We sell toys for children from five years up, and build them on our own lines, mostly by hand with simple fixtures. We can pay for tooling if the toy stays in the range for several years. We need a remote-controlled toy robot in the shape of a firefighter, with arms, legs and a helmet, that squirts real water from a cannon at its shoulder.

It drives and turns on smooth indoor floors. Legs, arms and head should move as if it walked. It talks, and answers a hand waved before its chest. The child fills it at the tap, aims the cannon and poses the arms. Children will twist the head, force the arms and spill water over the back, and none of this may harm the toy or wet its electrics. The handset is a separate product on 2.4 GHz. Charging uses our existing USB lead (5 V, 0.5 A, plug 2.5 x 0.7 mm).

The toy has to look like a small machine from every side, and its price leaves little for motors.

| Target or limit | Value |
|---|---|
| Yearly volume | 100,000 |
| Factory cost, aim | €14 |
| Height on display, cannon raised | about 315 mm |
| Mass without water | at most 700 g |
| Driving speed | at least 0.15 m/s |
| Water carried | at least 35 ml |
| Reach of the jet | at least 1.2 m |
| Supply and play time | 3.7 V, rechargeable, 1 hour |
| Sideways push at the cannon's mouth, and at a sole | 20 N each |
| Rearward pull on the water tank | 90 N |
| Twist of the head | 0.45 N m |
| Toy safety | EN 71-1, EN 62115 |

The designer's answer:

**What the numbers ask for**

With 45 g of water the robot weighs at most 0.745 kg, or 7.3 N. The hardest duty on a smooth floor is turning on the spot. The worst abuse is the push at a sole, because the whole leg is its lever. Water and electrics share one small body, so the wall between them matters as much as strength does.

**Rolling feet, legs that only follow**

True walking means standing on one foot. With the feet 64 mm apart, the weight then acts 32 mm off the middle: 7.3 N x 32 mm = 0.23 N m at an ankle. That needs a drive in each ankle besides those that swing the legs, and €14 leaves little for them. So the robot rolls on wheels hidden in the boots, and hips and knees have no motor. Pulsing the two feet in turn swings the legs.

Each thigh pivots at hip and knee, 45 mm apart, and swings 12° each way. A link inside it, 14 mm from the thigh's pivots, makes a parallelogram, so the sole stays flat and the torso upright. Two opposed springs of about 2.7 N/mm act 10 mm above the hips. At full stride they centre the legs with 2 x 2.7 x 2.1 x 10 = 113 N mm. About 450 g above the knees pushes the other way with 4.4 N x 45 mm x sin 12° = 41 N mm. The difference asks 0.8 N of each foot, plus friction.

**Four gear stages in a boot**

A turn on the spot scrubs the wheels, which stand 48 mm apart in each foot. With a friction of 0.6 that is 7.3 x 0.6 x 24 = 105 N mm, or 1.6 N from each foot at 64 mm spacing.

A bought 130-size motor gives 1 mN m at 8,000 rpm. Four spur stages of module 0.5 make (28/12) x (28/10)³ = 51:1. At 65 % efficiency a foot has 0.033 N m, which is 3.0 N at a 22 mm wheel, and runs at 0.18 m/s. Three stages would be faster, but leave about 1.2 N at that load, so every turn would overload the motor.

Two idlers take the last stage to both wheels. They are nylon between acetal gears, so those meshes don't run like on like. Idlers and cluster gears turn on 2 mm steel pins, wedged in the case and held at the other end by the lid. TPE tyres grip the floor. A free roller carries the toe, and a skid 0.6 mm above the floor catches a backward lean with a full tank.

**One rocker moves head and arms**

An upright acetal rocker joins both hips. Its balls sit 8 mm out, in forks 13 mm above the hip axis, so 12° at the hip turns it 19.5°. Its top is the neck. A second pair of balls swings the shoulder cranks by 15°. Separate motors for head and arms would look livelier, but add cost.

A forced arm mustn't break this train. Each shoulder has a clutch of 20 face teeth under a spring; I estimate that it slips near 0.1 N m, to be tested. Lift, elbow and cannon are friction pivots, each squeezed by one screw. The head has no clutch. Instead a lug on the torso stops it at 20°: 0.45 N m at about 8.7 mm radius puts 52 N on the lug, about 7 MPa at its root where ABS yields near 40, and the rocker is spared.

**The pins that carry a leg**

A push of 20 N at the sole, 150 mm below the hip, makes 3.0 N m. The 5 mm steel hip pin has a section modulus of 12.3 mm³, so it bends with about 245 MPa, against a yield near 440. A 4 mm pin of the same steel would see 477 MPa. At the knee, hardened 3 mm pins are pressed 4.3 mm into each boot half, and the thigh's flat flanks run between the boot's cheeks with 0.2 mm on each side.

**Water that stays outside**

The nozzle stands above the tank, so gravity can't feed it. A tank that the child pumps up with air needs no motor. But with 35 ml of water in 41 ml there are 6 ml of air, which expands sevenfold. To empty on one charge and end at the 0.09 bar that the jet needs, it would start near 6.5 bar. That is no pressure for a child's toy, and at a lower one the child must keep pumping.

A bought diaphragm pump of 130 ml/min therefore sits under the tank. Through a 0.8 mm jet the water leaves at 4.3 m/s. Slits of 0.6 mm in the strainer stop grit before it reaches the jet. Tank, pump and hose all hang outside the torso. Under the tank, speaker and pump socket are cemented, the screws of the tank's base enter blind holes, and the base has a drain. But two of the torso's own screw holes there aren't sealed. The shoulder shafts are cored from both ends, with a web of 1.6 mm left between the cores. A bore right through would be a hole of 4.5 mm from each shoulder into the torso.

A pull of 90 N at one side of the tank's base puts about 68 N on one of the base's three screws. At the tank's rim it puts 90 x 53.7 / 32 = 151 N on the upper one, whose tab then bends with about 35 MPa, too close to the 40 at which ABS yields, and must be thickened. The cannon's bracket stands on a tenon of 5.5 x 14 mm in the torso's collar. With the barrel at 50° the 20 N push acts 72.5 mm above the collar: 1,450 N mm / 70.6 mm³ = 21 MPa, or 24 MPa with the twist, against the same 40.

**Shells for 100,000 a year**

Sculpted shells with bosses and ribs at this volume call for injection moulding. ABS suits them: it is tough, takes paint and glue, and welds by ultrasound, which closes the tank. Walls are mostly 1.6 to 2 mm. Legs, forearms, helmet and cannon part left and right, torso and shoulders front and back, so that most halves leave a plain two-part mould. Red and silver trim are separate pieces, which saves masking. Hip levers, cranks and rocker are acetal because they slide; as they run like on like, their wear is to be tested. The hip pin is turned from bar; the axles are cut from wire; their knurls aren't in the model yet.

**Cell, boards and leads**

With pauses, play draws about 0.5 A, so a 600 mAh cell lasts 1.2 hours. Steady rolling takes 2 x 0.25 + 0.1 = 0.6 A: 1.0 hour, without pump or speech. The cell lies on foam tape in a cradle inside the closed back. The main board stands in the chest. A sensor board behind three chest openings has an infrared receiver between two emitters, each in its own opaque tube.

Two thin wires run down through each thigh and lie in an open groove of the pelvis; two more follow a groove in the rocker to the visor lamps. The two motor leads share a kind of plug. The 2.5 x 4 mm silicone hose loops outside from pump to cannon.

**Putting it together, and opening it again**

Gearboxes come first, then legs and arms. The pelvis closes round the rocker, the legs slide onto their hubs, and the hip pin goes through and is clipped. Legs and head are laid into the front shell, the arms swing into their saddles, the leads are plugged in, and the back closes with four screws. Cannon, pump and tank follow.

All 42 screws are 2.6 x 8 mm, so the line needs one driver. At full stride a driver passes the other boot to reach the boot screws. Two screws free the tank for rinsing.

**Check against the brief**

- Volume: moulding suits it; whether your lines can assemble 100,000 a year has to be worked out.
- Cost: not costed; parts, moulding and labour have to be priced. Unpowered legs, one rocker for head and arms, and one screw size serve it.
- Height: met, 316 mm with the cannon at 28°. At its 50° limit it reaches 333 mm.
- Mass: estimated at 655 g, to be weighed.
- Speed: met by calculation, 0.18 m/s with both feet at the motor's rated load. In the walk the slower foot must keep 0.12 m/s, or the mean falls below 0.15.
- Water: met, 41 ml to the tank's rim.
- Jet: to be tested. Without air drag it carries 2.0 m at 28°.
- Supply and play time: 3.7 V met; 1.2 hours calculated with pauses, to be tested. For an hour of steady rolling with jet and speech the cell must grow.
- Pushes, pull and twist: pin, tenon and lug hold by calculation; the complete load paths are to be tested. The pull isn't shown to hold until the upper tab is thickened.
- Charging lead: met, the socket is 2.5 x 0.7 mm for 5 V, 0.5 A.
- Forced arms: to be tested.
- Walk, speech, waved hand, radio and held poses: provided for, to be tested.
- Spilt water: missed. The seams and screw holes of torso and helmet, the visor, the neck, the button, the open sensor tubes and the gaps round the shoulder shafts, the charging socket and the cannon's tenon aren't sealed, so a spill can reach the boards and the cell. Water can also run into the boots, which are open behind the knees right above their motors, and between tank and base onto the pump's motor. Seals or shields for all of these have to be worked out before release; the model has none. Those at the neck and the shafts will rub, and at full stride the springs have only 113 - 41 = 72 N mm to spare. With the seals in, the springs must still centre the legs, and a spill over the back must leave the electrics dry.
- EN 71-1 and EN 62115: to be tested.

I accept some weak spots. Play in the leg linkage lets the torso pitch by about 2°. The soles clear the floor by only 2 mm, and the heel skids by 0.6 mm, so thresholds stop the robot. There are no encoders, so moves are timed and will drift. An arm turned far back with its elbow sharply bent must be lifted to clear the body. The cell can't be changed without opening the torso.

design.py (build123d, millimetres) builds the pieces and their assembly, and ends with product, the parts list, where each made piece names the folder of its shop programs. Its other words: bodies: what moves as one, the first standing still; joins: how the copies of a body hold; joints: a tree, each at 0 in the pose drawn; stops: copies that meet at the end of a range; loops: pins that close a linkage; couples: gears, screws, belts and cables; followers: pushed along until they touch; rolls: how it runs on the floor; springs: their two ends; cables: drawn only; order: each copy with the way it comes from, and how far; show: about six seconds of the product at work; along: threaded on before the wire is fixed; yearly: how many are made in a year; spec: the ratings, loads, sizes and flows of such a product; drives: what moves each axis; tools: tool points with their payload. Part 1 of 4:

FILE: design.py
"""Firefighter toy robot with a water cannon. It faces -y; its left is +x."""
import math
from functools import cache
from itertools import accumulate, pairwise

from build123d import *


# ---------------------------------------------------------------- sizes common to all mouldings
WALL, THIN, RIB, PANEL = 2, 1.6, 1.4, 1.3
DRAFT, CORE_DRAFT, PIN_DRAFT = 1.5, 0.7, 0.6
PLAY, GAP, FAR = 0.2, 0.1, 45
SNUG, TIGHT, LEAD_IN = 0.04, 0.03, 0.4  # clearance of a locating fit, interference of a press fit, chamfer at a bore's mouth
TAKE_UP = 0.4  # left between the posts of a friction pivot, so that its screw squeezes the cheeks
PEG_D, PEG_L = 2.6, 2.4
# Bosses for 2.6 mm thread-forming screws
SCREW_D, SCREW_L, PILOT, CLEAR = 2.6, 8, 2.1, 2.9
POST_D, WELL_D, TUBE_D = 5.4, 5.4, 8.2
FLOOR, SPIGOT = 1.6, 1.4
SEAT = SPIGOT + FLOOR

# A form is (axes, roundness of its creases, bevels, rows). Axes: along it, across its parting plane, out of that plane.
# A row is (place, from, to, height), and may bring bevels of its own: the two runs as shares of the width,
# and the two heights at which they begin as shares of the height.

# ---------------------------------------------------------------- legs (x from the middle of a leg)
LEG_X, STUD, STRIDE = 32, (2, 107), 12
HIP, KNEE = (5, 152), (5, STUD[1])  # the pivots
FOOT = ("yzx", 0.2, (0.1, 0.62, 0.85, 0.45), (
    (-42.5, 7.5, 20, 8, 0.2, 0.4, 0.6, 0.45), (-41.5, 3, 27, 15.5, 0.15, 0.45, 0.7, 0.45),
    (-35, 2, 33, 21, 0.1, 0.5, 0.8, 0.45), (-25, 2, 36, 24, 0.1, 0.55, 0.85, 0.45),
    (-12, 2, 39, 27), (2, 2, 41, 29, 0.1, 0.74, 0.85, 0.35), (22, 2, 35, 30, 0.1, 0.76, 0.85, 0.35), (42, 2, 28, 30, 0.1, 0.7, 0.85, 0.45),
    (55, 2, 23, 27), (57, 3, 15, 19, 0.15, 0.5, 0.8, 0.5)))
SHIN = ("zyx", 0.1, (0.24, 0.2, 0.4, 0.45), (
    (12, -7.5, 53, 22), (26, -7.7, 54, 22), (38, -4.5, 47, 22.3), (52, 2, 50, 22.3), (66, -2, 50, 22.5), (83, -11, 45, 23),
    (93, -18, 37, 20, 0.2, 0.22, 0.4, 0.45), (102, -21, 28, 20, 0.22, 0.22, 0.45, 0.45),
    (110, -21, 25, 20, 0.22, 0.2, 0.45, 0.45), (122, -21, 24, 20, 0.22, 0.18, 0.45, 0.45)))
THIGH = ("zyx", 0.12, (0.25, 0.2, 0.42, 0.5), (
    (93, -5, 8, 14), (96, -13, 14, 15.5), (103, -16, 17, 15.5), (112, -16, 17, 15.5),
    (116, -17, 17, 15.5), (118, -21, 17, 15.5), (121, -21, 17, 19),
    (135, -22, 18, 19.5), (150, -20, 20, 19.5), (160, -16, 18, 19.5), (168, -9, 13, 18), (171, -2, 5, 13)))
TONGUE_AT, TONGUE_R, TONGUE_X = (-1, 37), 15, 7
ANKLE, ANKLE_TOP, ANKLE_R, ANKLE_X = (32, 29), (29, 38), 11, 25
SHIN_DIMPLES = [(15, 62 + 6 * k) for k in range(3)]
CALF_SCOOP = [(14, 99), (23, 97.5), (30, 88), (12, 86), (9, 92)]
SHIN_MOUTH = [(-30, 108.5), (2, 108.5), (14, 104), (40, 101), (40, 130), (-30, 130)]
EAR_R, CHEEK_X, STUD_D, STUD_X = 9.5, 15.7, 10, 21.5
KNEE_FACE_Z = (100, 112)  # here the thigh's flanks are flat, and run between the boot's cheeks
GUARD_KEY = (-1, 1, 96, 104)  # keeps the knee guard from turning on its studs
HEEL_SKID = [(49.5, 3), (51, 0.6), (53.4, 0.6), (54.6, 3)]  # catches the robot when it leans back
TOE_GROOVE = [(-38.5, 5), (-36.5, 5), (-37.3, 13), (-36, 22), (-38, 22), (-39.3, 13)]
INSTEP = [(-28, 42), (-26, 31), (-21, 24), (-12, 19), (-7, 18), (5, 8), (46, 7), (53, 10), (51, 17), (44, 17),
          (39, 14.5), (28, 15), (20, 17.5), (11, 21), (2, 27), (-4, 34), (-17, 36), (-17, 44)]
INSTEP_RIDGE = [(-30, 44), (-27, 33), (-14, 32), (-3, 24), (6, 22), (12, 26), (-4, 37), (-15, 44)]
INSTEP_PEGS = [(-9, 26), (14, 15)]
# At full stride a driver passes the other boot to each screw; the outer half then comes off and bares the gearbox
BOOT_SCREWS, BOOT_SUNK = [(-27, 17.5), (39, 31), (32, 78), (2, 84)], 8
GUARD_PLAN = [(0, -30.6), (8.5, -30.5), (19, -20.5), (22.6, -13), (22.7, -6), (23, 16)]
GUARD_BOW = ((85, 4.5), (96, 0.3), (108, 0), (119, 3))  # (z, how far its front leans back)
GUARD_ROOM = [(0, -28.6), (7.7, -28.5), (17.3, -19.4), (20.2, -12.6), (20.25, -6), (20.35, 9), (22, 17)]  # its rear flares, as the snap's lead-in
GUARD_SIDE = [(0, 112), (-9, 109), (-13, 106), (-16, 105), (-18.5, 105.8), (-20.5, 108.5),
              (-23, 113.5), (-25.5, 115.5), (-28, 116.2), (-33, 116.2),
              (-33, 92), (-24, 88), (-17, 87), (-11, 92), (0, 96)]
GUARD_RING_R = 11.5
GUARD_RIBS = [[(-7.6 + k, z), (-19, z - 5), (-19, z - 6.8), (-7.6 + k, z - 1.8)] for k, z in ((-0.6, 106), (0, 102.5), (2, 99))]
GUARD_LUG = [(-20.4, 95), (-25, 92.5), (-25, 90), (-20.4, 88.6)]
GUARD_BANDS, GUARD_BAND_X = [(94, 101), (102.2, 108.5), (109.7, 114.6)], 9
THIGH_DISC, THIGH_PANEL_X = (-1, 155, 12), 4
THIGH_PANEL = [(5, 150), (3.5, 142), (3.5, 130), (-4, 127), (-12, 132), (-17, 132), (-26, 129), (-26, 152), (-12, 155)]
THIGH_BAND = [(2, 147), (-1.5, 139), (-8, 135), (-9, 140), (-5, 148)]
THIGH_LIP = [(-6, 124), (-10, 129), (-17, 129), (-19, 117), (-10, 117)]
THIGH_PEGS, THIGH_SCREWS = [(-9, 140), (3, 143)], [(-1, 134), (-4, 162)]
# The thigh and a link inside it make a parallelogram that keeps the boot upright
PIN_D, TOP_PIN_D, HIP_PIN_D, LINK_STEP, LINK_EYE = 3, 4, 5, (-14, -3), 1.35
LINK_HUB_X, LINK_T, LINK_W = (6, 12), 3.6, 4.6
LINK_TOP, LINK_FOOT = ((y + LINK_STEP[0], z + LINK_STEP[1]) for y, z in (HIP, KNEE))
KNEE_PIN_L, TOP_PIN_L, HIP_PIN_L = 40, 92, 102
# E-clips to DIN 6799: diameter of the groove, outside diameter, thickness
HIP_CLIP, SHAFT_CLIP = (4, 9, 0.7), (7, 14, 0.9)
CLIP_X, CLIP_SLIDE, CLIP_PLAY = 16.7, 6.1, 0.05
GROOVE_X, GROOVE_W, PIN_CHAMFER = LEG_X + CLIP_X + PLAY, HIP_CLIP[2] + CLIP_PLAY, 0.5
HUB_D, HUB_FLATS, HUB_END, HUB_PLAY = 10, 8, 14.6, 0.24
# The motor's plug, 5.8 x 4.5, passes the thigh's floor and the window above its hip; the lead then lies in a groove of the pelvis
LEAD_HOLE, LEAD_HOLE_D, LEAD_WINDOW = (0, 6), 8, (0, 8.5, 160.3, 165.6)
LEAD_Y, LEAD_GROOVE_W, LEAD_GROOVE_X, LEAD_GROOVE_Z = 4, 3, 10.5, 171

# ---------------------------------------------------------------- foot drive: 130 motor, 51:1 in four spur stages
MODULE, SHIFT, BACKLASH = 0.5, 0.3, 0.12
FACE, STAGE = 2.5, 3
MOTOR_TEETH, SMALL, BIG, IDLER_TEETH = 12, 10, 28, 32
RATIO = BIG / MOTOR_TEETH * (BIG / SMALL) ** 3
WHEEL_D, RIM_D, WHEEL_W, AXLE_D = 22, 17, 7, 2
AXLE_L, WHEEL_YS, IDLER_Z = 24, (-9.5, 38.5), 13.5
ROLLER, ROLLER_D, ROLLER_W, ROLLER_PIN_L = (-31.5, 5.5), 11, 7, 35
MOTOR_D, MOTOR_FLATS, MOTOR_L = 20, 15, 25
MOTOR_X, MOTOR_LEAN = 7.2, 65
CASE_X, JOINT_X, LID_X, BLISTER_X = -6.3, 8.7, 10.2, 18
TRAIN_X, TRUNNION_X, TRUNNION_D = 4.7, 13.5, 5
BOX_WALL, BOX_BOTTOM, BOX_SCREWS = 1.5, 4.6, [(3.6, 26.3), (33.5, 55.5)]
BOX_SPIGOT_D, BOX_SPIGOT_L, BOX_SEAT_X = 4, 1, 11.4
LID_SOCKET_D, LID_HOLE_D = 4.1, 2.15  # the lid goes onto both spigots and all five gear pins at once
GEAR_PIN_L, IDLER_PIN_L = 18, 12
GEAR_PIN_X, IDLER_PIN_X, GEAR_PLAY = BLISTER_X - GEAR_PIN_L, -3, 0.08
# A cluster gear's gate lies in a well below its running face
GATE_AT, GATE_WELL_D, GATE_WELL_H, GATE_WELL_DRAFT = (3, 0), 2.4, 0.6, 15


def toward(at, distance, degrees):
    return at[0] + distance * math.cos(math.radians(degrees)), at[1] + distance * math.sin(math.radians(degrees))


def centres(*counts):
    return MODULE * sum(counts) / 2


WHEELS = [(y, WHEEL_D / 2) for y in WHEEL_YS]
IDLERS = [(y + way * math.sqrt(centres(BIG, IDLER_TEETH) ** 2 - (IDLER_Z - z) ** 2), IDLER_Z) for (y, z), way in zip(WHEELS, (1, -1))]
THIRD = (sum(WHEEL_YS) / 2, IDLER_Z + math.sqrt(centres(SMALL, IDLER_TEETH) ** 2 - ((IDLERS[1][0] - IDLERS[0][0]) / 2) ** 2))
SECOND = toward(THIRD, centres(SMALL, BIG), 80)
FIRST = toward(SECOND, centres(SMALL, BIG), 75)
MOTOR_AT = toward(FIRST, centres(MOTOR_TEETH, BIG), MOTOR_LEAN)
CLUSTERS = [(at, TRAIN_X + STAGE * k) for at, k in ((FIRST, 2), (SECOND, 1), (THIRD, 0))]

# ---------------------------------------------------------------- pelvis and the gait linkage
PELVIS_X = 12
PELVIS = ("zyx", 0.14, (0.1, 0.1, 0.7, 0.7), (
    (142, -9, 9, 10), (144, -16, 15, PELVIS_X), (153, -17, 16, PELVIS_X), (164, -17, 16, PELVIS_X),
    (171, -17, 16, PELVIS_X), (174, -17, 11.5, PELVIS_X), (180.5, -16, 11, PELVIS_X)))
PELVIS_SCREWS, FLANGE_Z, FLANGE_T = [(-11, 172.3), (-11.6, 158.6)], 175.2, 2.6
FLANGE_X, FLANGE_Y, LIP_T = 15, (-13, 8), 2.2
# An upright rocker joins both hips, both shoulders and the head
SHOULDER_X, SHOULDER_Z = 56, 235.5
ROCKER_D, BALL_D, HEAD_TURN = 8, 4, 20
ARM_SWING, HIP_ARM, SHOULDER_ARM = 15, 8, 14
FORK_T, FORK_GAP, FORK_W, FORK_DEPTH = 3, 4.3, 10.4, 3.2
HIP_LEVER, CRANK_L = 13, 18.2
# Two opposed springs centre the legs; each stands on a seat of its hip lever, over a square pilot
HIP_SPRING_X, HIP_SPRING_Y, HIP_SPRING_Z, HIP_SPRING_D = 6.6, FORK_W / 2, 162, 6.5
HIP_SPRING_L, HIP_SPRING_WIRE, HIP_SPRING_FREE = 7.8, 0.7, 10.1
HIP_PILOT_W, HIP_PILOT_L, LEVER_PARTING = 3.2, 2, 7.1

# ---------------------------------------------------------------- torso: (z, half width, depth in front, depth behind)
TORSO = ((158, 31.5, 19.5, 18.5), (172, 31.5, 19.5, 18.5), (184, 31.5, 19.5, 18.5),
         (190, 30, 19.5, 18.5), (198, 30.5, 20.5, 19), (208, 34, 26, 23),
         (217, 35, 29, 24), (232, 35, 29.5, 24), (241, 35, 26, 24), (246, 34, 18, 21), (247, 30, 12, 15))
CHEST = ("zxy", 0.2, (0.17, 0.17, 0.42, 0.42), tuple((z, -w, w, front) for z, w, front, _ in TORSO))
BACK = ("zxy", 0.2, (0.12, 0.12, 0.55, 0.55), tuple((z, -w, w, back) for z, w, _, back in TORSO))
COLLAR = ("zxy", 0.08, (0.3, 0.2, 0.65, 0.7), ((238, 19, 31, 13), (243.5, 17, 34, 18), (247, 19.5, 34, 16.5),
                                               (253, 23.5, 34.8, 14), (258, 25, 34.8, 10)))
NECK_TOP, NECK_SKIRT = 247, 19
NECK_STOP_W, NECK_STOP_Y, NECK_STOP_Z = 4, (6.6, 11.5), 250.2  # a lug on the back ends the head's turn
HEM = [(0, 150), (40, 150), (40, 172.5), (26, 172.5), (18, 168), (5, 164.5), (0, 164.5)]
WAIST = [(4.5, 179), (21, 182), (29, 186.5), (40, 187.5), (40, 198), (22, 198.5), (12, 191), (8, 188.8), (4.5, 187)]
REAR_WAIST = [(0, 180.5), (23, 180.5), (28, 186.5), (40, 187.5), (40, 198), (28, 198), (23, 201), (0, 201)]
REAR_FIELD, REAR_FIELD_T = [(0, 181.5), (20, 181.5), (24, 187), (24, 196.5), (20, 200), (0, 200)], 2.2
BUCKLE = [(0, 168), (8, 168), (11, 172.5), (16, 174), (16, 178), (0, 178)]
# Round bosses on the flanks, as balls (x, z, radius); they are centred on the seam
WAIST_BOSS, BELT_BOSS = (26, 192.5, 7), (25, 179.5, 9)
BREAST = [(0, 206), (7, 206.5), (10, 209), (27, 211), (33, 218), (40, 220), (40, 237.5),
          (30, 239), (24, 241.5), (6, 241.5), (3.5, 239), (0, 239)]
ABS_PLATE = [(5, 199.5), (12, 197), (23, 205), (17, 208), (9, 207)]
ARCH = [(22.6, 201), (24, 201), (24.6, 204.6), (27, 204.6), (27.4, 201), (28.8, 201), (28.2, 206), (23.6, 206)]
SHIELD = [(0, 206.6), (5.5, 207), (9.5, 213), (9, 221), (6.8, 226.5), (3, 225), (0, 225)]
BROW = [(8, 237), (13, 235.5), (22, 238), (24, 246), (11, 246)]
PEC = ("zxy", 0.22, (0.2, 0.36, 0.8, 0.5), ((210, 8, 24, 27), (212, 4, 31, 31.5), (222, 1, 35, 33),
                                            (232, 1, 35, 32.8), (237, 3, 32, 31), (240, 8, 26, 27)))
PEC_RIBS = [[(35.1, 227), (31, 223.5), (24, 220), (13, 217.5), (13, 215.5), (25, 217.6), (32, 221), (35.1, 223.5)],
            [(35.1, 220.5), (32.5, 218.5), (25.5, 215.3), (13, 213.2), (13, 209), (28, 209), (35.1, 216)]]
BELT_RISE, BREAST_Y = 1.6, -13
EYES, EYE_D, DIMPLES, DIMPLE_R = [(15 * k, 230) for k in (-1, 0, 1)], 7.4, [(way * 32, -30.8, 230) for way in (-1, 1)], 8
LENS, LENS_D, LENS_Y, MASK_Y = (0, 215.5), 14, -34, -22
BUTTON, BUTTON_SIZE, BUTTON_Y = (0, 194.5), (10, 7.5), -26.5
BEZEL_Y, BUTTON_SEAT, BUTTON_TRAVEL = -24, -20.5, 0.3
BREAST_PEGS, WAIST_PEGS = [(-23, 217), (23, 217), (-8, 237), (8, 237)], [(11, 185.5), (22, 191)]
REAR_PEGS = [(-25.5, 192), (25.5, 192)]
TORSO_SCREWS = [(way * x, z) for way in (-1, 1) for x, z in ((24, 177), (24.4, 223.5))]
# Inside the torso
TALL_POSTS, POST_CORE = TORSO_SCREWS[1::2], 14  # the upper posts are cored from both ends; the chest plate hides the holes
BOARD_T, BOARD_CORNER, BOARD_Y = 1.6, 1, -11.2
BOARD_Z, BOARD_SIZE, BOARD_SCREWS = 203, (42, 40), [(-17, 206), (17, 206)]
# Sockets on the main board: x, z, pitch, height. Only the two motors share a kind of plug
PLUGS = {"cell": (16.2, 193.4, 2.5, 7), "charger": (16.3, 186.5, 1.5, 4.5), "right motor": (-8.3, 193, 2, 6), "left motor": (8.3, 193, 2, 6),
         "pump": (9, 187, 1.25, 4.2), "speaker": (-16.2, 193, 2.5, 6), "sensor": (-11.5, 199, 2, 6), "light": (-9, 187, 1.25, 4.2)}
AERIAL, AERIAL_D, AERIAL_L = (-18, 216.2), 1, 31
SENSOR_Y, SENSOR_Z, SENSOR_SIZE = -18.1, 229.5, (40, 11)
SENSOR_SCREWS, SENSOR_PLUG = [(-7.5, 228.5), (7.5, 228.5)], (0, 225.7)
BOARD_RESTS, MASK_T = [(-19, 184.7), (19, 184.7)], 1.1
EYE_Y, EYE_BORE, RECEIVER_D, RECEIVER_Y = -31, 4.2, 6.8, -25
SWITCH_W, SWITCH_H, PLUNGER_H, BUTTON_PLAY = 6, 3.4, 4.3, 0.25
# The cell is charged in place. It lies inside the closed back, on foam tape in a cradle, its protection board at the left end
CELL_SIZE, CELL_Z, CELL_PLAY = (40, 9, 17), 191.5, 0.6
BED_Y, CRADLE_Y, TAPE_SIZE = 15.8, 10, (30, 1, 12)
CELL_Y = BED_Y - TAPE_SIZE[1] - CELL_SIZE[1] / 2
SPEAKER, SPEAKER_D, SPEAKER_T, SPEAKER_Y = (0, 214.5), 23, 4.5, 17.5
SOUND_HOLES = [SPEAKER, *(toward(SPEAKER, 5, 60 * k) for k in range(6)), toward(SPEAKER, 9, -90)]  # the lowest drains the speaker's cup
JACK_Z, JACK_D, JACK_X, JACK_GRIP = 211, 6, 35, 3.2
OUTLET, OUTLET_D, OUTLET_Y = (17.5, 215.5), 7, (19.5, 29.5)  # the pump's sealed socket reaches from the back into the tank's base

# ---------------------------------------------------------------- head (it turns about the z axis)
HELMET = ("zyx", 0.24, (0.33, 0.3, 0.32, 0.4), (
    (247.5, -22, -8, 8), (250, -24, 6, 16), (256, -26, 15, 21), (264, -28, 18, 22.5), (274, -29, 19, 23),
    (279, -30, 18, 22), (287, -27, 14, 18), (293, -19, 7, 12), (294.5, -12, 0, 6)))
CREST, CREST_X = [(-34, 277.5), (-34, 300), (22, 300), (22, 276), (10, 276), (0, 288), (-18, 287), (-22, 277.5)], 7.5
JAW = [(-30, 246), (-30, 256.5), (-20, 257.5), (-14, 261), (-3, 259), (4, 254), (-12, 246)]
WINDOW = [(-35, 259), (-24, 259), (-17, 263), (-17, 273), (-21, 276), (-35, 276.5)]
HELMET_VENTS = [[(9.5, 278.5), (13.2, 278.5), (14, 279.8), (11.7, 284.8), (8.5, 284.8), (7.7, 283.5)],
                [(6, 286.8), (10, 286.8), (7.8, 289.8), (3.8, 289.8)],
                *([(12.2, z), (16, z), (16, z + 1.5), (12.2, z + 1.5)] for z in (268, 271, 274))]
JAW_LINE = [(-19.6, 256.5), (-18.2, 256.5), (-15, 252.6), (-16.4, 252.6)]
EAR, EAR_D, EAR_X = (-5, 272), 13.5, 24.3
CHIN_Z, CHIN_Y, CHIN_SIZE, NOSE_H = 252.5, -27, (10, 11), 2.8
HELMET_SCREWS, SOCKET_Z, KEY_W, KEY_H = [(3, 283), (8, 266)], 254.6, 11, 3.6
LIGHT_Y, LIGHT_Z, LIGHT_SIZE = -13, 268, (24, 12)

# ---------------------------------------------------------------- arms (+x is outward; shoulder or elbow at the origin)
BALL_R, CAP_R, BALL_FLAT = 20, 21.8, 19
DISC_R, DISC_T, PIVOT_D = 19.5, 15, 8.2
CAP_RIM, CAP_PEG, CAP_SCALLOP = 2.5, (-10, 0), (7, -6.5, 11)
CRATER_ANGLES, CRATER_R, BALL_LINE_X = (36, 144), 11, -2
UPPER_ARM, BAR_X, BAR_W = 43, 7.9, 14.4
LUG_R, LUG_X, ELBOW_POST = 10, 7.5, 6
LIFT_RANGE, ELBOW_RANGE = (13, 70), (0, 95)
POSE = {"right": dict(back=18, lift=23, bend=35), "left": dict(back=0, lift=16, bend=45)}
FOREARM = ("zyx", 0.12, (0.2, 0.2, 0.55, 0.55), (
    (-41, -13, 14, 13.5), (-33, -14, 15, 14), (-20, -17, 16, 15.5), (-8, -19, 16, 16.5),
    (4, -17, 15, 16.5), (12, -11, 12, 15), (15, -4, 6, 12.5)))
CUFF = ("zyx", 0.14, (0.2, 0.2, 0.55, 0.55), ((-42, -15, 15.5, 14.8), (-33, -15.7, 16.2, 15.4)))
FOREARM_PANEL = [(-9, 3), (-8, -12), (-4, -22), (-5, -33), (8, -33), (9, -14), (9, 3)]
FOREARM_DIMPLES, RING_R, RING_X, FOREARM_SCREW = [(2, -17 - 5 * k) for k in range(3)], 9.5, 17.8, (6, -27)
THUMB_X, THUMB_Y, THUMB_TIP = -12, -8, -72
FINGER_TIP, HAND_END = 0.5, -64
HAND = ("zyx", 0.16, (0.18, 0.18, 0.55, 0.55),
        ((HAND_END, -14.4, 14.4, 12.4, 0.07, 0.07, 0.78, 0.78),
         (-55, -13.8, 13.8, 12.1, 0.12, 0.12, 0.68, 0.68), (-42.3, -10.5, 10.5, 9.5)))
WRIST_GUARD = [(0, -42.6), (20, -42.6), (20, -48), (0, -51)]
HAND_GUARD = [(-20, -42.6), (20, -42.6), (20, -58), (9, -61.5), (-9, -61.5), (-20, -58)]
WRIST_SIZE, WRIST_TOP, FINGER = (13, 14), -37.8, (6.8, 4.4)
FINGER_R, FINGER_AT, FINGER_CURL, KNUCKLES = 14, (-4, -62), 88, (26, 52)
FINGER_YS = [FINGER[0] * (k - 1.5) for k in range(4)]
# Shoulder shaft with its toothed safety clutch, x from the middle of the torso
SHAFT_D, JOURNAL_D, SHAFT_BORE, SHAFT_FLATS = 9, 10.5, 5, 7.6
SHAFT_WEB = (18.4, 20)  # left between the shaft's two cores, so that no water runs through
SHAFT_KEY, CLUTCH_D, CLUTCH_TEETH, CLUTCH_LIFT = 12, 16, 20, 0.8
SHAFT_END, CRANK_X, CRANK_HUB_D, RING_L = 6.8, 9.6, 12, 3.6
THRUST_X, KEY_X = 31.5, (40.5, 43.5)
CLUTCH_SPRING_D, CLUTCH_SPRING_WIRE, CLUTCH_SPRING_FREE = 12, 0.9, 18
FLANGE_D, WASHER_D, WASHER_X = 14, 30, (35.3, 36.8)
CLUTCH_X = SHOULDER_ARM + FORK_T / 2 + CLUTCH_LIFT
CLUTCH_SPRING_L = THRUST_X - GAP - RIB - CLUTCH_X - RING_L

# ---------------------------------------------------------------- backpack (x and y from its middle)
PACK_Y, TANK_X, TANK_R, BASE_R = 43, 16, 15.5, 17.4
BASE_BEVEL, BASE_FACETS, BRIDGE = 2.2, 16, 11
BASE_Z, TANK_Z, TOP_Z = (207, 233), (222.5, 258), (255, 265, 268)
NECK_D, FILLER_D, NECK_RING_D = 13.5, 9, 16.4
BEAD_H, BEAD_W = 0.4, 0.6  # energy director on the tank's rim
PACK_SCREWS, PACK_PILOT_Y, TAB_Y, TAB_T = [(-TANK_X, 204.3), (TANK_X, 204.3), (0, 236.3)], 19.7, 26, 2.4
PUMP_Z, PUMP_D, PUMP_X, PORT_X = 215.2, 12, (-25, 11), -18
PORT_D, GROMMET_D, TANK_POSTS = 3, 6, [(-10, -8.8), (22, 0)]
VENT_D, DRAIN, DRAIN_D = 0.6, (TANK_X, 9), 4
STRAINER_D, STRAINER_H, SLIT_W, SLIT_H = 12, 5, 3, 0.6
HOSE_D, HOSE_BORE = 4, 2.5
HOSE_LOOP = [(-23, 56, 182), (-37, 84, 180), (-47, 104, 192), (-50, 108, 212), (-47, 92, 235), (-42, 68, 252), (-40.6, 40, 263)]
SPOUT_Z, BARB_L, TIE_W = PUMP_Z - 14, 2, 2.5

# ---------------------------------------------------------------- cannon (its pivot at the origin, the barrel along -y)
CANNON, ELEVATION, ELEVATION_RANGE = (-40.6, 4, 286.5), 28, (0, 50)
BRACKET_SIDE = ((-28.3, -19, 5, 5), (-25, -19, 5.5, 5.5), (-22.8, -17, 6.5, 6.5),
                (-18.8, -10.5, 9.5, 9.3), (-15.5, -9, 11.5, 10.5), (-12, -9, 12.5, 10.8),
                (-7, -9, 13, 10.8), (-2, -10.5, 13, 10.8), (3, -10.5, 12, 10.8), (7.5, -8.5, 9, 10.6), (10.4, -4.5, 5, 10.3))
BREECH, BREECH_X = [(7, -10.5), (17.5, -10.5), (19.5, -8.5), (19.5, -0.5), (15.5, 3.5), (7, 3.5)], 6.5
BREECH_PAD = [(15.4, 2.6), (18.6, -0.6), (19.5, 0.3), (16.3, 3.5)]
KNUCKLE, BRACKET_X, BARREL_X, BRACKET_SCREW = (-12, -9.5, 7), 10.8, 8, (-2.5, -17)
BRACKETS = {inner: ("zyx", 0.1, (0.1, 0.16, 0.8, 0.65), tuple((z, a, b, BRACKET_X + 0.7 if inner else h) for z, a, b, h in BRACKET_SIDE))
            for inner in (False, True)}
BARREL = ("yzx", 0.14, (0.22, 0.22, 0.55, 0.55),
          ((-54, -10, 4.5, 7), (-51, -11, 6.3, BARREL_X), (-47, -11, 4.5, BARREL_X), (-42, -11, 4.5, BARREL_X),
           (-24, -11.5, 4.5, BARREL_X), (-12, -11.5, 4.5, BARREL_X), (-5, -11.5, 4.5, BARREL_X), (-3, -9.5, 4.5, BARREL_X)))
HOOD = ("yxz", 0.2, (0.27, 0.27, 0.4, 0.4), ((-46, -9.6, 9.6, 9), (-30, -10.5, 10.5, 11.5), (-16, -11, 11, 13.5), (-11.5, -10, 10, 11)))
KEEL = ("yxz", 0.08, (0.2, 0.2, 0.5, 0.5), ((-54.5, -8.5, 8.5, 5), (-46, -10, 10, 6.5), (-30, -10, 10, 9), (-23.5, -9.6, 9.6, 8)))
HOOD_SEAM, KEEL_SEAM, SEAM_W, HOOD_Z, KEEL_Z = -33, -36, 1.3, -1.5, -9.5
BORE_Z, HUB_R, COVER_PEGS = -3, 8.4, (-28, -38)
NOZZLE_D, NOZZLE_Y, JET_D = 10, (-60, -50.6), 0.8
# A collar in the barrel's halves squeezes the hose's wall by a quarter onto the nozzle's stem, right behind the barb
STEM_D, BARB_D, STEM_L, COLLAR_D, COLLAR_L, HOSE_Z = 3.2, 4, 9, 4.15, 2.4, -6
# The bracket's tenon stands in the torso's right collar, and a screw from behind holds it
TENON_X, TENON_W, TENON_END = (-32.6, -27.1), 14, 246.5
TENON_SCREW, TENON_SEAT = (-29.85, 252.5), 9.2


# ================================================================ shapes that the pieces share
def point(axes, *values):
    """A point from its coordinates in the order of axes, such as "zyx"."""
    return Vector(*(values[axes.index(k)] for k in "xyz"))


def eased(rows, count):
    """Rows at even steps along the smooth line that the given rows steer."""
    for _ in range(4):
        cuts = [[u + f * (v - u) for u, v in zip(a, b)] for a, b in pairwise(rows) for f in (0.25, 0.75)]
        rows = [rows[0], *cuts[1:-1], rows[-1]]
    run = [0, *accumulate(math.dist(a[:4], b[:4]) for a, b in pairwise(rows))]
    out = []
    for s in (run[-1] * i / (count - 1) for i in range(count)):
        k = max(k for k in range(len(rows) - 1) if run[k] <= s)
        out.append([u + (s - run[k]) / (run[k + 1] - run[k]) * (v - u) for u, v in zip(rows[k], rows[k + 1])])
    return out


def edge_at(fine, column, way, at, grow):
    """One edge of the outline at a place, moved out by grow square to itself."""
    reach = []
    for a, b in pairwise(fine):
        slope = (b[column] - a[column]) / (b[0] - a[0])
        foot = min(max(at + grow * way * slope / math.hypot(1, slope), a[0]), b[0])
        if abs(foot - at) <= abs(grow) + 1e-9:
            reach.append(way * (a[column] + slope * (foot - a[0])) + math.copysign(math.sqrt(max(grow ** 2 - (foot - at) ** 2, 0)), grow))
    return way * (max(reach) if grow > 0 else min(reach))


@cache
def skin(form, grow=0.0, side=1, past=False):
    """One side of a sculpted body, grown or shrunk by grow. It stands on its parting plane; a room, or with past, it runs 1 beyond."""
    axes, soft, bevels, rows = form
    rows = [(*row, *bevels)[:8] for row in rows]
    fine, lean, wires = eased(rows, 120), math.tan(math.radians(DRAFT)), []
    first, last = rows[0][0] - min(grow, 0), rows[-1][0] + min(grow, 0)
    for at, *sizes, c0, c1, s0, s1 in eased(rows, 3 * len(rows) - 3):
        share = (at - rows[0][0]) / (rows[-1][0] - rows[0][0])
        at = first + share * (last - first)
        u0, u1, h = (edge_at(fine, column, way, at, grow) for column, way in ((1, -1), (2, 1), (3, 1)))
        runs, feet = [], []
        for c, s, moved in ((c0, s0, sizes[0] - u0), (c1, s1, u1 - sizes[1])):
            run, rise = c * (sizes[1] - sizes[0]), (1 - s) * sizes[2]
            half = math.atan2(rise, run) / 2
            runs.append(max(run + moved * (1 - math.tan(half)), 0.3))
            feet.append(min(max(h - rise - (h - sizes[2]) * (1 - math.tan(math.pi / 4 - half)), 0.15 * h), h - 0.3))
        fit = min(1, 0.92 * (u1 - u0) / sum(runs))
        corners = [(u0 - lean, -1), (u0 + lean * feet[0], feet[0]), (u0 + fit * runs[0], h),
                   (u1 - fit * runs[1], h), (u1 - lean * feet[1], feet[1]), (u1 + lean, -1)]
        poles = [(a[0] + f * (b[0] - a[0]), a[1] + f * (b[1] - a[1])) for a, b in pairwise(corners) for f in (soft, 1 - soft)]
        poles = [point(axes, at + lean * (1 - 2 * share) * w, u, side * w) for u, w in (corners[0], *poles[1:-1], corners[-1])]
        wires.append(Wire([Edge.make_bspline(poles, [0, 0, *range(9), 8, 8], 2), Edge.make_line(poles[-1], poles[0])]))
    body = Solid.make_loft(wires)
    return body if past or grow < 0 else body.split(Plane((0, 0, 0), z_dir=point(axes, 0, 0, side)))


ORDER = {"x": "xyz", "y": "yxz", "z": "zxy"}


def along(axis, at, place, way=1):
    """The location whose z axis runs along an axis through at, the two other coordinates."""
    return Plane(point(ORDER[axis], place, *at), point(ORDER[axis], 0, 1, 0), point(ORDER[axis], way, 0, 0)).location


def rod(axis, at, d, start, end, draft=0.0):
    """A round boss or core pin, d across at start and widening toward end by its draft."""
    length, plane = abs(end - start), Plane(along(axis, at, start, math.copysign(1, end - start)))
    return Solid.make_cone(d / 2, d / 2 + length * math.tan(math.radians(draft)), length,
                           plane) if draft else Solid.make_cylinder(d / 2, length, plane)


def bore(axis, at, d, mouth, end):
    """A cored hole, d across at its mouth and narrowing toward its end."""
    return rod(axis, at, d, mouth, end, -PIN_DRAFT)


def lead_in(axis, at, d, mouth, way, size=LEAD_IN):
    """The chamfer at the mouth of a hole that runs on that way."""
    return turned(axis, at, [(0, mouth), (d / 2 + size, mouth), (d / 2 - GAP, mouth + way * (size + GAP)), (0, mouth + way * (size + GAP))])


def waisted(axis, at, d, middle, reach=FAR):
    """A hole that two core pins form from both sides, d across where they meet."""
    flare = d / 2 + reach * math.tan(math.radians(PIN_DRAFT))
    return turned(axis, at, [(0, middle - reach), (flare, middle - reach), (d / 2, middle), (flare, middle + reach), (0, middle + reach)])


def tube(axis, at, d, inside, start, end):
    return rod(axis, at, d, start, end, CORE_DRAFT).cut(bore(axis, at, inside, start, end))


def ring_groove(axis, at, outer, inner, floor):
    return turned(axis, at, [(inner + 0.3, floor), (outer - 0.3, floor), (outer, floor + 0.7),
                             (outer, floor + 2), (inner, floor + 2), (inner, floor + 0.7)])


def slab(x0, x1, y0, y1, z0, z1):
    return Solid.make_box(abs(x1 - x0), abs(y1 - y0), abs(z1 - z0), Plane((min(x0, x1), min(y0, y1), min(z0, z1))))


def rect(u0, u1, v0, v1):
    return [(u0, v0), (u1, v0), (u1, v1), (u0, v1)]


def flipped(points):
    return [(-u, v) for u, v in reversed(points)]


def both(points):
    """A symmetric outline from its half."""
    return [*points, *(p for p in flipped(points) if p[0])]


def widened(points, grow):
    """A polygon that runs anticlockwise, with its sides moved out by grow."""
    if sum(a[0] * b[1] - b[0] * a[1] for a, b in zip(points, points[1:] + points[:1])) < 0:
        points = points[::-1]
    ways = [(Vector(b) - Vector(a)).normalized().rotate(Axis.Z, -90) for a, b in zip(points, points[1:] + points[:1])]
    return [Vector(p) + (a + b) * (grow / (1 + a.dot(b))) for p, a, b in zip(points, ways[-1:] + ways, ways)]


def outline(*shapes, grow=0.0):
    """A sketch of polygons and circles (u, v, r), grown all round by grow, and of ready faces."""
    with BuildSketch() as sketch:
        for shape in shapes:
            if isinstance(shape, list):
                Polygon(*widened(shape, grow), align=None)
            elif isinstance(shape, tuple):
                with Locations(shape[:2]):
                    Circle(shape[2] + grow)
            else:
                add(shape)
    return sketch.sketch


def capsule(a, b, r):
    with BuildSketch() as sketch:
        with Locations(((a[0] + b[0]) / 2, (a[1] + b[1]) / 2)):
            SlotCenterToCenter(math.dist(a, b), 2 * r, rotation=math.degrees(math.atan2(b[1] - a[1], b[0] - a[0])))
    return sketch.sketch


def flatted(at, d, flats, angle=0):
    """A circle with two flats."""
    with BuildSketch() as sketch:
        with Locations(at):
            Circle(d / 2)
            Rectangle(2 * d, flats, rotation=angle, mode=Mode.INTERSECT)
    return sketch.sketch


def prism(axis, start, end, *shapes, draft=0.0, grow=0.0):
    """An outline extruded along an axis; it narrows toward end by its draft."""
    with BuildPart() as part:
        extrude(outline(*shapes, grow=grow), abs(end - start), dir=(0, 0, 1), taper=draft)
        if (end < start) != (axis == "y"):
            mirror(about=Plane.XY, mode=Mode.REPLACE)
    return along(axis, (0, 0), start, -1 if axis == "y" else 1) * part.part


def stencil(axis, side, *shapes, grow=0.0):
    """An outline drawn out from the parting plane through all of one side, with draft."""
    return prism(axis, -2 * side, side * FAR, *shapes, draft=CORE_DRAFT, grow=grow)


def rib(axis, start, end, u0, u1, v0, v1):
    """A rib whose top, at start, is u0 to u1 by v0 to v1; it thickens toward its root at end."""
    more = abs(end - start) * math.tan(math.radians(CORE_DRAFT))
    return prism(axis, end, start, rect(min(u0, u1) - more, max(u0, u1) + more, v0 - more, v1 + more), draft=CORE_DRAFT)


def turned(axis, at, profile):
    """A profile of (radius, place) revolved about an axis."""
    with BuildPart() as part:
        with BuildSketch(Plane.XZ):
            Polygon(*profile, align=None)
        revolve(axis=Axis.Z)
    return along(axis, at, 0) * part.part


def dome(axis, at, r, base, top):
    with BuildPart() as part:
        with BuildSketch(Plane.XZ):
            with BuildLine():
                Polyline((0, top), (0, base), (r, base))
                TangentArc((0, top), (r, base), tangent=(1, 0))
            make_face()
        revolve(axis=Axis.Z)
    return along(axis, at, 0) * part.part


def ball(centre, r):
    return Solid.make_sphere(r, Plane(centre))


def cut(*tools):
    add(list(tools), mode=Mode.SUBTRACT)


def keep(*regions):
    add(list(regions), mode=Mode.INTERSECT)


def within(solid, *regions):
    with BuildPart() as part:
        add(solid)
        keep(*regions)
    return part.part


def less(solid, *tools):
    with BuildPart() as part:
        add(solid)
        cut(*tools)
    return part.part


def mirrored(piece, plane=Plane.YZ):
    with BuildPart() as part:
        mirror(piece, about=plane)
    return part.part


def screw_boss(axis, at, side, head, sunk=0, root=FAR):
    """A screw's boss in the half on that side: a tube under the head, or the post that the thread bites into.
    The two meet sunk deep in the post's half."""
    return rod(axis, at, TUBE_D, -side * sunk, side * root, CORE_DRAFT) if head else tube(axis,
        at, POST_D, PILOT, side * (sunk - SPIGOT), side * root)


def screw_well(axis, at, side, seat=SEAT):
    return [rod(axis, at, WELL_D, side * seat, side * FAR, CORE_DRAFT), rod(axis, at, CLEAR, side * (seat - SEAT - 1), side * (seat + 1))]


def screw_ends(axis, spots, side, head, sunk=0):
    """Each post's spigot stands in a socket of the tube, and locates the halves."""
    for at in spots:
        if bool(sunk) == head:
            add(screw_boss(axis, at, side, head, sunk, 0))
        if head:
            cut(*screw_well(axis, at, side, SEAT - sunk), rod(axis, at, POST_D + PLAY, side * (SPIGOT - sunk), -side * (sunk + 1), 3))


def panel(form, region, side=1, thick=PANEL):
    """A piece of armour that lies on a form."""
    return less(within(skin(form, GAP + thick, side), region), skin(form, GAP, side, True))


def pegs(form, axis, spots, side=1):
    """Pegs under a panel, which reach through the wall that it lies on."""
    return less(within(skin(form, GAP + PANEL / 2, side), *(rod(axis, at, PEG_D, 0, side * FAR) for at in spots)), skin(form, -PEG_L, side))


def peg_holes(axis, spots, start, end):
    return [rod(axis, at, PEG_D + GAP, start, end) for at in spots]


# ================================================================ boots
@cache
def boot_body(grow=0.0):
    """Foot and shin are one shell, with a tongue over the instep and a boss at the ankle."""
    start = -1 if grow < 0 else 0
    with BuildPart() as body:
        add([skin(FOOT, grow), skin(SHIN, grow)])
        r, x = TONGUE_R + grow, TONGUE_X + grow
        add(turned("x", TONGUE_AT, [(0, start), (r, start), (r - 0.2, x - 2.5), (r - 2.5, x), (0, x)]))
        add(prism("x", 10, ANKLE_X + grow, capsule(ANKLE, ANKLE_TOP, ANKLE_R + 1.3 + grow), draft=5))
    return body.part


def knee_stud():
    """Its front is a ramp for the knee guard, its rear the catch."""
    (y, z), r = STUD, STUD_D / 2
    ramp = prism("z", z - STUD_D, z + STUD_D,
                 [(20.3, y - r - 0.5), (STUD_X + 0.4, y - 0.5), (FAR, y - 0.5), (FAR, y - r - 0.5)])
    return less(turned("x", STUD, [(0, 19), (r, 19), (r, STUD_X), (r - 1.5, STUD_X + 0.1), (0, STUD_X + 0.1)]), ramp)


def boot_openings():
    mouth = less(stencil("x", 1, SHIN_MOUTH), rod("x", STUD, 2 * EAR_R - 0.4, -3, FAR, CORE_DRAFT))
    wheels = [prism("x", -2, 7.9, rect(y - 9.5, y + 9.5, -2, 5.2), draft=2) for y in WHEEL_YS]
    _, x, low, high = GUARD_KEY
    key = prism("x", -2, x + PLAY, rect(-24, -15, low - 0.25, high + 0.25), draft=CORE_DRAFT)
    return [mouth, key, *wheels, prism("x", -2, ROLLER_W / 2 + 0.4, rect(ROLLER[0] - 6, ROLLER[0] + 6, -2, 6), draft=2)]


@cache
def boot_half(inner):
    """The half on +x. Its screws go in from the inner side."""
    with BuildPart() as room:
        add(boot_body(-WALL))
        cut(*(screw_boss("x", at, 1, inner, BOOT_SUNK) for at in BOOT_SCREWS))
        cut(*(tube("x", at, TRUNNION_D + 3, TRUNNION_D + PLAY, LID_X + GAP, FAR) for at in WHEELS))  # gearbox seats
        cut(rod("x", ROLLER, 5, ROLLER_W / 2 + PLAY, FAR, CORE_DRAFT))
        cut(*(rod("x", at, PIN_D + 2 * WALL, CHEEK_X, FAR, CORE_DRAFT) for at in (KNEE, LINK_FOOT)))
    with BuildPart() as boot:
        add(boot_body())
        add([knee_stud(), prism("x", 0, 12, HEEL_SKID, draft=CORE_DRAFT)])
        cut(room.part)
        cut(*boot_openings())
        if not inner:
            cut(ring_groove("x", ANKLE, ANKLE_R - 1, ANKLE_R - 3.2, ANKLE_X - 0.7))
        cut(less(prism("x", 3, FAR, TOE_GROOVE, CALF_SCOOP, *((*at, 1.4) for at in SHIN_DIMPLES)), skin(FOOT, -0.6), skin(SHIN, -0.6)))
        # Both pins are pressed 4.3 deep into the cheek; the knee guard covers the link pin's end
        cut(rod("x", KNEE, PIN_D - TIGHT, 0, KNEE_PIN_L / 2 + GAP), rod("x", LINK_FOOT, PIN_D - TIGHT, 0, FAR))
        cut(*(lead_in("x", at, PIN_D, CHEEK_X, 1, 0.3) for at in (KNEE, LINK_FOOT)))
        cut(rod("x", ROLLER, AXLE_D + SNUG, ROLLER_PIN_L / 2 + GAP, 0, PIN_DRAFT))
        cut(*peg_holes("x", INSTEP_PEGS, 14, FAR))
        screw_ends("x", BOOT_SCREWS, 1, inner, BOOT_SUNK)
    return boot.part


def make_left_boot_outer():
    return boot_half(False)


def make_left_boot_inner():
    return mirrored(boot_half(True))


def make_right_boot_outer():
    return mirrored(boot_half(False))


def make_right_boot_inner():
    return boot_half(True)


@cache
def make_instep_left():
    with BuildPart() as instep:
        add(skin(FOOT, GAP + PANEL))
        add(within(skin(FOOT, GAP + PANEL + 0.8), prism("x", -2, FAR, INSTEP_RIDGE)))
        keep(less(prism("x", -2, FAR, INSTEP), rod("x", ANKLE, 2 * ANKLE_R + 4, -3, FAR)))
        cut(skin(FOOT, GAP, 1, True))
        add(pegs(FOOT, "x", INSTEP_PEGS))
    return instep.part


def make_instep_right():
    return mirrored(make_instep_left())


def guard_body(plan, grow=0.0):
    """The plan with its corners rounded, lofted along the bow of the front."""
    half = widened(both(plan), grow)[1:len(plan)]
    wires = []
    for z, back in GUARD_BOW:
        corners = [Vector(way * p.X, p.Y + back * (p.Y < -15), z) for way in (-1, 1) for p in half[::way]]
        poles = [corners[0], *[a + (b - a) * f for a, b in pairwise(corners) for f in (0.3, 0.7)][1:-1], corners[-1]]
        last = len(poles) - 2
        wires.append(Wire([Edge.make_bspline(poles, [0, 0, *range(last + 1), last, last], 2), Edge.make_line(poles[-1], poles[0])]))
    return Solid.make_loft(wires)


def make_knee_guard():
    """It snaps over the two studs on the boot."""
    r = STUD_D / 2 + GAP
    with BuildPart() as guard:
        add([guard_body(GUARD_PLAN), within(guard_body(GUARD_PLAN, 1.0), stencil("x", 1, *GUARD_RIBS, GUARD_LUG))])
        add(within(guard_body(GUARD_PLAN, 0.7), prism("x", -1, GUARD_BAND_X, *(rect(-FAR, -20, *band) for band in GUARD_BANDS), draft=CORE_DRAFT)))
        keep(prism("x", 0, FAR, GUARD_SIDE, (*STUD, GUARD_RING_R), draft=CORE_DRAFT))
        add(turned("x", STUD, [(0, 22), (GUARD_RING_R - 1, 22), (GUARD_RING_R - 1.3, 23.5), (GUARD_RING_R - 2, 24), (0, 24)]))
        cut(guard_body(GUARD_ROOM))
        cut(turned("x", STUD, [(0, 18), (r, 18), (r, STUD_X + 0.2), (r + 2.2, 24.1), (0, 24.1)]))
        mirror(about=Plane.YZ)
        add(rib("y", -17.6, -29.3, *GUARD_KEY))
    return guard.part


# ================================================================ thighs
def arc_slot(centre, through, width, degrees):
    r, middle = math.dist(centre, through), math.degrees(math.atan2(through[1] - centre[1], through[0] - centre[0]))
    with BuildSketch() as slot:
        SlotArc(Edge.make_three_point_arc(*(toward(centre, r, middle + a) for a in (-degrees, 0, degrees))), width)
    return slot.sketch


def thigh_openings():
    return [rod("z", LEAD_HOLE, LEAD_HOLE_D, 85, 99)]


def clip_well(more, floor):
    """The recess in which the hip pin's clip slides home from the front."""
    return prism("x", 22, floor, capsule(HIP, (HIP[0] - CLIP_SLIDE, HIP[1]), HIP_CLIP[1] / 2 + 0.3 + more), draft=CORE_DRAFT)


def link_guide():
    """A fence round the path of the link's upper eye keeps it behind its slot while the leg is pushed onto the pin."""
    width, top = TOP_PIN_D + 2 * LINK_EYE + 0.8, LINK_HUB_X[1] - 2.5
    return less(prism("x", 20, top, arc_slot(HIP, LINK_TOP, width + 2 * RIB, STRIDE), draft=CORE_DRAFT),
                prism("x", top, 21, arc_slot(HIP, LINK_TOP, width, STRIDE), draft=CORE_DRAFT))


@cache
def thigh_half(inner):
    """The half on +x. Its screws go in from the outer side, under the panel."""
    face = LEG_X - PELVIS_X - 0.5
    with BuildPart() as room:
        add(skin(THIGH, -WALL))
        cut(*(screw_boss("x", at, 1, not inner) for at in THIGH_SCREWS))
        cut(*(rod("x", at, d + 3.4, 8, FAR, CORE_DRAFT) for at, d in ((KNEE, PIN_D), (HIP, HIP_PIN_D))))
        if inner:
            cut(rod("x", HIP, HUB_D + 3.4, HUB_END - FLOOR, FAR, CORE_DRAFT), link_guide())
        else:
            cut(clip_well(1.5, CLIP_X - WALL))
            cut(rod("x", LINK_TOP, 7.5, TOP_PIN_L / 2 - LEG_X + PLAY, FAR, CORE_DRAFT))  # shuts in the link's upper pin
        cut(rod("x", (LINK_TOP[0], 125), 3, LINK_T / 2 + PLAY, FAR, CORE_DRAFT))  # guides the link
    with BuildPart() as thigh:
        add(skin(THIGH))
        if not inner:
            add(within(skin(THIGH, 0.8), prism("x", 9, FAR, THIGH_LIP)))
        cut(room.part)
        cut(slab(CHEEK_X - PLAY, FAR, -FAR, FAR, *KNEE_FACE_Z))
        cut(*thigh_openings(), bore("x", KNEE, PIN_D + 0.42, 0, FAR), bore("x", HIP, HIP_PIN_D + 0.45, 0, FAR))
        cut(lead_in("x", HIP, HIP_PIN_D + 0.3, 8, 1), prism("x", 1, FAR, arc_slot(KNEE, LINK_FOOT, PIN_D + 0.6, STRIDE + 2)))
        if inner:
            # The ends of the upper slot stop the stride
            cut(prism("x", 9, FAR, arc_slot(HIP, LINK_TOP, TOP_PIN_D + PLAY, STRIDE - 0.3)), prism("x", 9, FAR, rect(*LEAD_WINDOW)))
            cut(prism("x", face + 0.5, HUB_END, flatted(HIP, HUB_D + SNUG, HUB_FLATS + SNUG), draft=PIN_DRAFT))
            cut(prism("x", face + 0.3, face - 0.7, flatted(HIP, HUB_D + 1.6, HUB_FLATS + 1.6), draft=42))
        else:
            cut(clip_well(0, CLIP_X), *peg_holes("x", THIGH_PEGS, 12, FAR))
        screw_ends("x", THIGH_SCREWS, 1, not inner)
    return thigh.part


def make_left_thigh_outer():
    return thigh_half(False)


def make_left_thigh_inner():
    return mirrored(thigh_half(True))


def make_right_thigh_outer():
    return mirrored(thigh_half(False))


def make_right_thigh_inner():
    return thigh_half(True)


@cache
def make_left_thigh_panel():
    y, z, r = THIGH_DISC
    with BuildPart() as armour:
        add(skin(THIGH, GAP + PANEL))
        keep(prism("x", THIGH_PANEL_X, FAR, THIGH_PANEL, THIGH_DISC))
        add(within(skin(THIGH, GAP + PANEL + 0.9), prism("x", 12, FAR, THIGH_BAND)))
        add(dome("x", (y, z), r - 1, 17, 22.8))
        cut(skin(THIGH, GAP, 1, True))
        add(pegs(THIGH, "x", THIGH_PEGS))
    return armour.part


def make_right_thigh_panel():
    return mirrored(make_left_thigh_panel())

def make_leg_link():
    ends = [(0, 0), (0, HIP[1] - KNEE[1])]
    with BuildPart() as link:
        with BuildSketch(Plane.YZ):
            add(capsule(*ends, LINK_W / 2))
        extrude(amount=LINK_T / 2, both=True)
        for at, d, x in zip(ends, (PIN_D, TOP_PIN_D), LINK_HUB_X):
            add([rod("x", at, d + 2 * LINK_EYE, way * x, 0, CORE_DRAFT) for way in (-1, 1)])
            cut(waisted("x", at, d + GAP, 0), *(lead_in("x", at, d + PLAY, way * x, -way, 0.5) for way in (-1, 1)))
    return link.part


def make_hip_pin():
    """Each end has a groove for a DIN 6799 4 clip. 20 N sideways at a sole bend it with 250 MPa."""
    with BuildPart() as pin:
        Cylinder(HIP_PIN_D / 2, HIP_PIN_L)
        chamfer(pin.edges().filter_by(GeomType.CIRCLE), PIN_CHAMFER)
        for way in (-1, 1):
            with BuildSketch(Plane.XY.offset(way * GROOVE_X)):
                Circle(HIP_PIN_D)
                Circle(HIP_CLIP[0] / 2, mode=Mode.SUBTRACT)
            extrude(amount=way * GROOVE_W, mode=Mode.SUBTRACT)
    return pin.part


# ================================================================ foot gearbox
def teeth(count, shift):
    """Involute teeth of 20 degrees; the first points along +x."""
    pitch, press = MODULE * count / 2, math.radians(20)
    base, root, tip = pitch * math.cos(press), pitch + MODULE * (shift - 1.25), pitch + MODULE * (shift + 0.95)

    def flank(r, k, way):
        roll = math.acos(base / max(r, base))
        half = (MODULE * (math.pi / 2 + 2 * shift * math.tan(press)) - BACKLASH / 2) / (2 * pitch) + math.tan(press) - press - math.tan(roll) + roll
        return toward((0, 0), r, 360 * k / count + way * math.degrees(half))

    radii = (root, (max(root, base) + tip) / 2, tip)
    with BuildSketch() as wheel:
        with BuildLine():
            for k in range(count):
                for way in (-1, 1):
                    ThreePointArc(*(flank(r, k, way) for r in radii))
                Line(flank(tip, k, -1), flank(tip, k, 1))
                Line(flank(root, k, 1), flank(root, k + 1, -1))
        make_face()
    return wheel.sketch


def spur_gear(count, shift, width, bore):
    with BuildPart() as gear:
        extrude(teeth(count, shift), width, dir=(0, 0, 1))
        Hole(bore / 2)
    return gear.part


def make_motor_pinion():
    return spur_gear(MOTOR_TEETH, SHIFT, STAGE + 0.5, AXLE_D - TIGHT)


def make_idler_gear():
    return spur_gear(IDLER_TEETH, -SHIFT, FACE, AXLE_D + GEAR_PLAY)


def make_wheel_gear():
    return spur_gear(BIG, SHIFT, FACE, AXLE_D - TIGHT)


def make_cluster_gear():
    with BuildPart() as gear:
        extrude(teeth(SMALL, SHIFT), STAGE, dir=(0, 0, 1))
        extrude(Pos(0, 0, STAGE) * teeth(BIG, -SHIFT), FACE, dir=(0, 0, 1))
        Hole((AXLE_D + GEAR_PLAY) / 2)
        cut(rod("z", GATE_AT, GATE_WELL_D, STAGE + FACE, STAGE + FACE - GATE_WELL_H, -GATE_WELL_DRAFT))
    return gear.part


def make_wheel():
    w, r = WHEEL_W / 2, RIM_D / 2
    with BuildPart() as wheel:
        with BuildSketch(Plane.XZ):
            Polygon(((AXLE_D - TIGHT) / 2, -w - 1), (2.4, -w - 1), (2.5, -0.8), (r - 1.6, -0.8),
                    (r - 1.5, -w - 1), (r + 1, -w - 1), (r + 1, -w), (r, -w), (r - 0.08, w),
                    (r - 1.5, w), (r - 1.6, 0.8), (2.5, 0.8), (2.4, TRAIN_X), ((AXLE_D - TIGHT) / 2, TRAIN_X), align=None)
        revolve(axis=Axis.Z)
    return wheel.part


def make_tyre():
    with BuildPart() as tyre:
        Cylinder(WHEEL_D / 2, WHEEL_W)
        fillet(tyre.edges().filter_by(GeomType.CIRCLE), 1)
        Hole(RIM_D / 2 - 0.28)
    return tyre.part


def make_toe_roller():
    w, r = ROLLER_W / 2, ROLLER_D / 2
    with BuildPart() as roller:
        with BuildSketch(Plane.XZ):
            half = [((AXLE_D + PLAY) / 2, w), (2.3, w), (2.4, 1), (r - 1.6, 1), (r - 1.5, w), (r - 0.3, w)]
            Polygon(*half, (r, 0), *((u, -v) for u, v in reversed(half)), align=None)
        revolve(axis=Axis.Z)
    return roller.part


def steel_pin(d, length):
    with BuildPart() as pin:
        Cylinder(d / 2, length, align=(Align.CENTER, Align.CENTER, Align.MIN))
        chamfer(pin.edges().filter_by(GeomType.CIRCLE), d / 10)
    return pin.part


def make_axle():
    return steel_pin(AXLE_D, AXLE_L)


def motor_section(more):
    return flatted(MOTOR_AT, MOTOR_D + 2 * more, MOTOR_FLATS + 2 * more, MOTOR_LEAN - 90)


def motor_block():
    """The block round the motor's pocket; it joins the wall all along its top."""
    return [motor_section(3), (*toward(MOTOR_AT, MOTOR_FLATS / 2, MOTOR_LEAN), MOTOR_D / 4)]


def tower(more):
    """The outline round the three cluster gears."""
    r = MODULE * BIG / 2 + 0.9 + more
    return [capsule(THIRD, SECOND, r), capsule(FIRST, MOTOR_AT, r + 0.1)]


def box_outline(more):
    return [capsule(*WHEELS, WHEEL_D / 2 + 0.7 + more), *tower(more), (*MOTOR_AT, MOTOR_D / 2 + 0.4 + more)]


def box_ears():
    (y, z), r = BOX_SCREWS[0], POST_D / 2 + 0.3
    return [[(y - r, z - 5), (y + 6, z - 5), (y + 6, z + r), (y - 1.2, z + r), (y - r, z + 1.2)], (*BOX_SCREWS[1], r)]


def spigot_sockets():
    """The lower one is round; the upper one is a slot along the line between them."""
    near, far = BOX_SCREWS
    r, lean = LID_SOCKET_D / 2, math.degrees(math.atan2(far[1] - near[1], far[0] - near[0]))
    return [(*near, r), capsule(toward(far, -PLAY, lean), toward(far, PLAY, lean), r)]


def above_sole():
    return prism("x", LID_X + 1, -LID_X, rect(-FAR, 2 * FAR, BOX_BOTTOM, 2 * FAR), draft=CORE_DRAFT)


def pin_seat(at, bottom):
    """A gear's pin is wedged into the last 3 mm of a blind hole; the lid holds its other end."""
    return rod("x", at, AXLE_D - 2 * TIGHT, bottom, bottom + 16, 0.55)


def make_gearbox_case():
    floor = CASE_X + BOX_WALL
    with BuildPart() as case:
        add(prism("x", JOINT_X, CASE_X, *box_outline(BOX_WALL + 0.2), *box_ears(), draft=CORE_DRAFT))
        cut(less(prism("x", JOINT_X, floor, *box_outline(0.2), draft=CORE_DRAFT),
                 prism("x", floor, JOINT_X, *motor_block(), draft=CORE_DRAFT)))
        keep(above_sole())
        add([rod("x", at, 4, x - GAP, floor, CORE_DRAFT) for at, x in (*CLUSTERS, *((at, TRAIN_X) for at in IDLERS))])
        add([rod("x", at, TRUNNION_D + 2.4, -LID_X, CASE_X, CORE_DRAFT)
             for at in WHEELS] + [rod("x", at, TRUNNION_D - GAP, -TRUNNION_X, -LID_X, CORE_DRAFT) for at in WHEELS])
        add([rod("x", at, BOX_SPIGOT_D, JOINT_X, JOINT_X + BOX_SPIGOT_L) for at in BOX_SCREWS])  # they locate the lid
        cut(prism("x", CASE_X, MOTOR_X, motor_section(0.25), draft=CORE_DRAFT), rod("x", MOTOR_AT, 6 + SNUG, 0, FAR))
        cut(*(rod("x", at, AXLE_D + GEAR_PLAY, -AXLE_L / 2 - PLAY, 0, PIN_DRAFT) for at in WHEELS))
        cut(*(pin_seat(at, GEAR_PIN_X) for at, _ in CLUSTERS), *(pin_seat(at, IDLER_PIN_X) for at in IDLERS))
        cut(*(bore("x", at, PILOT, JOINT_X + BOX_SPIGOT_L, floor) for at in BOX_SCREWS))
    return case.part
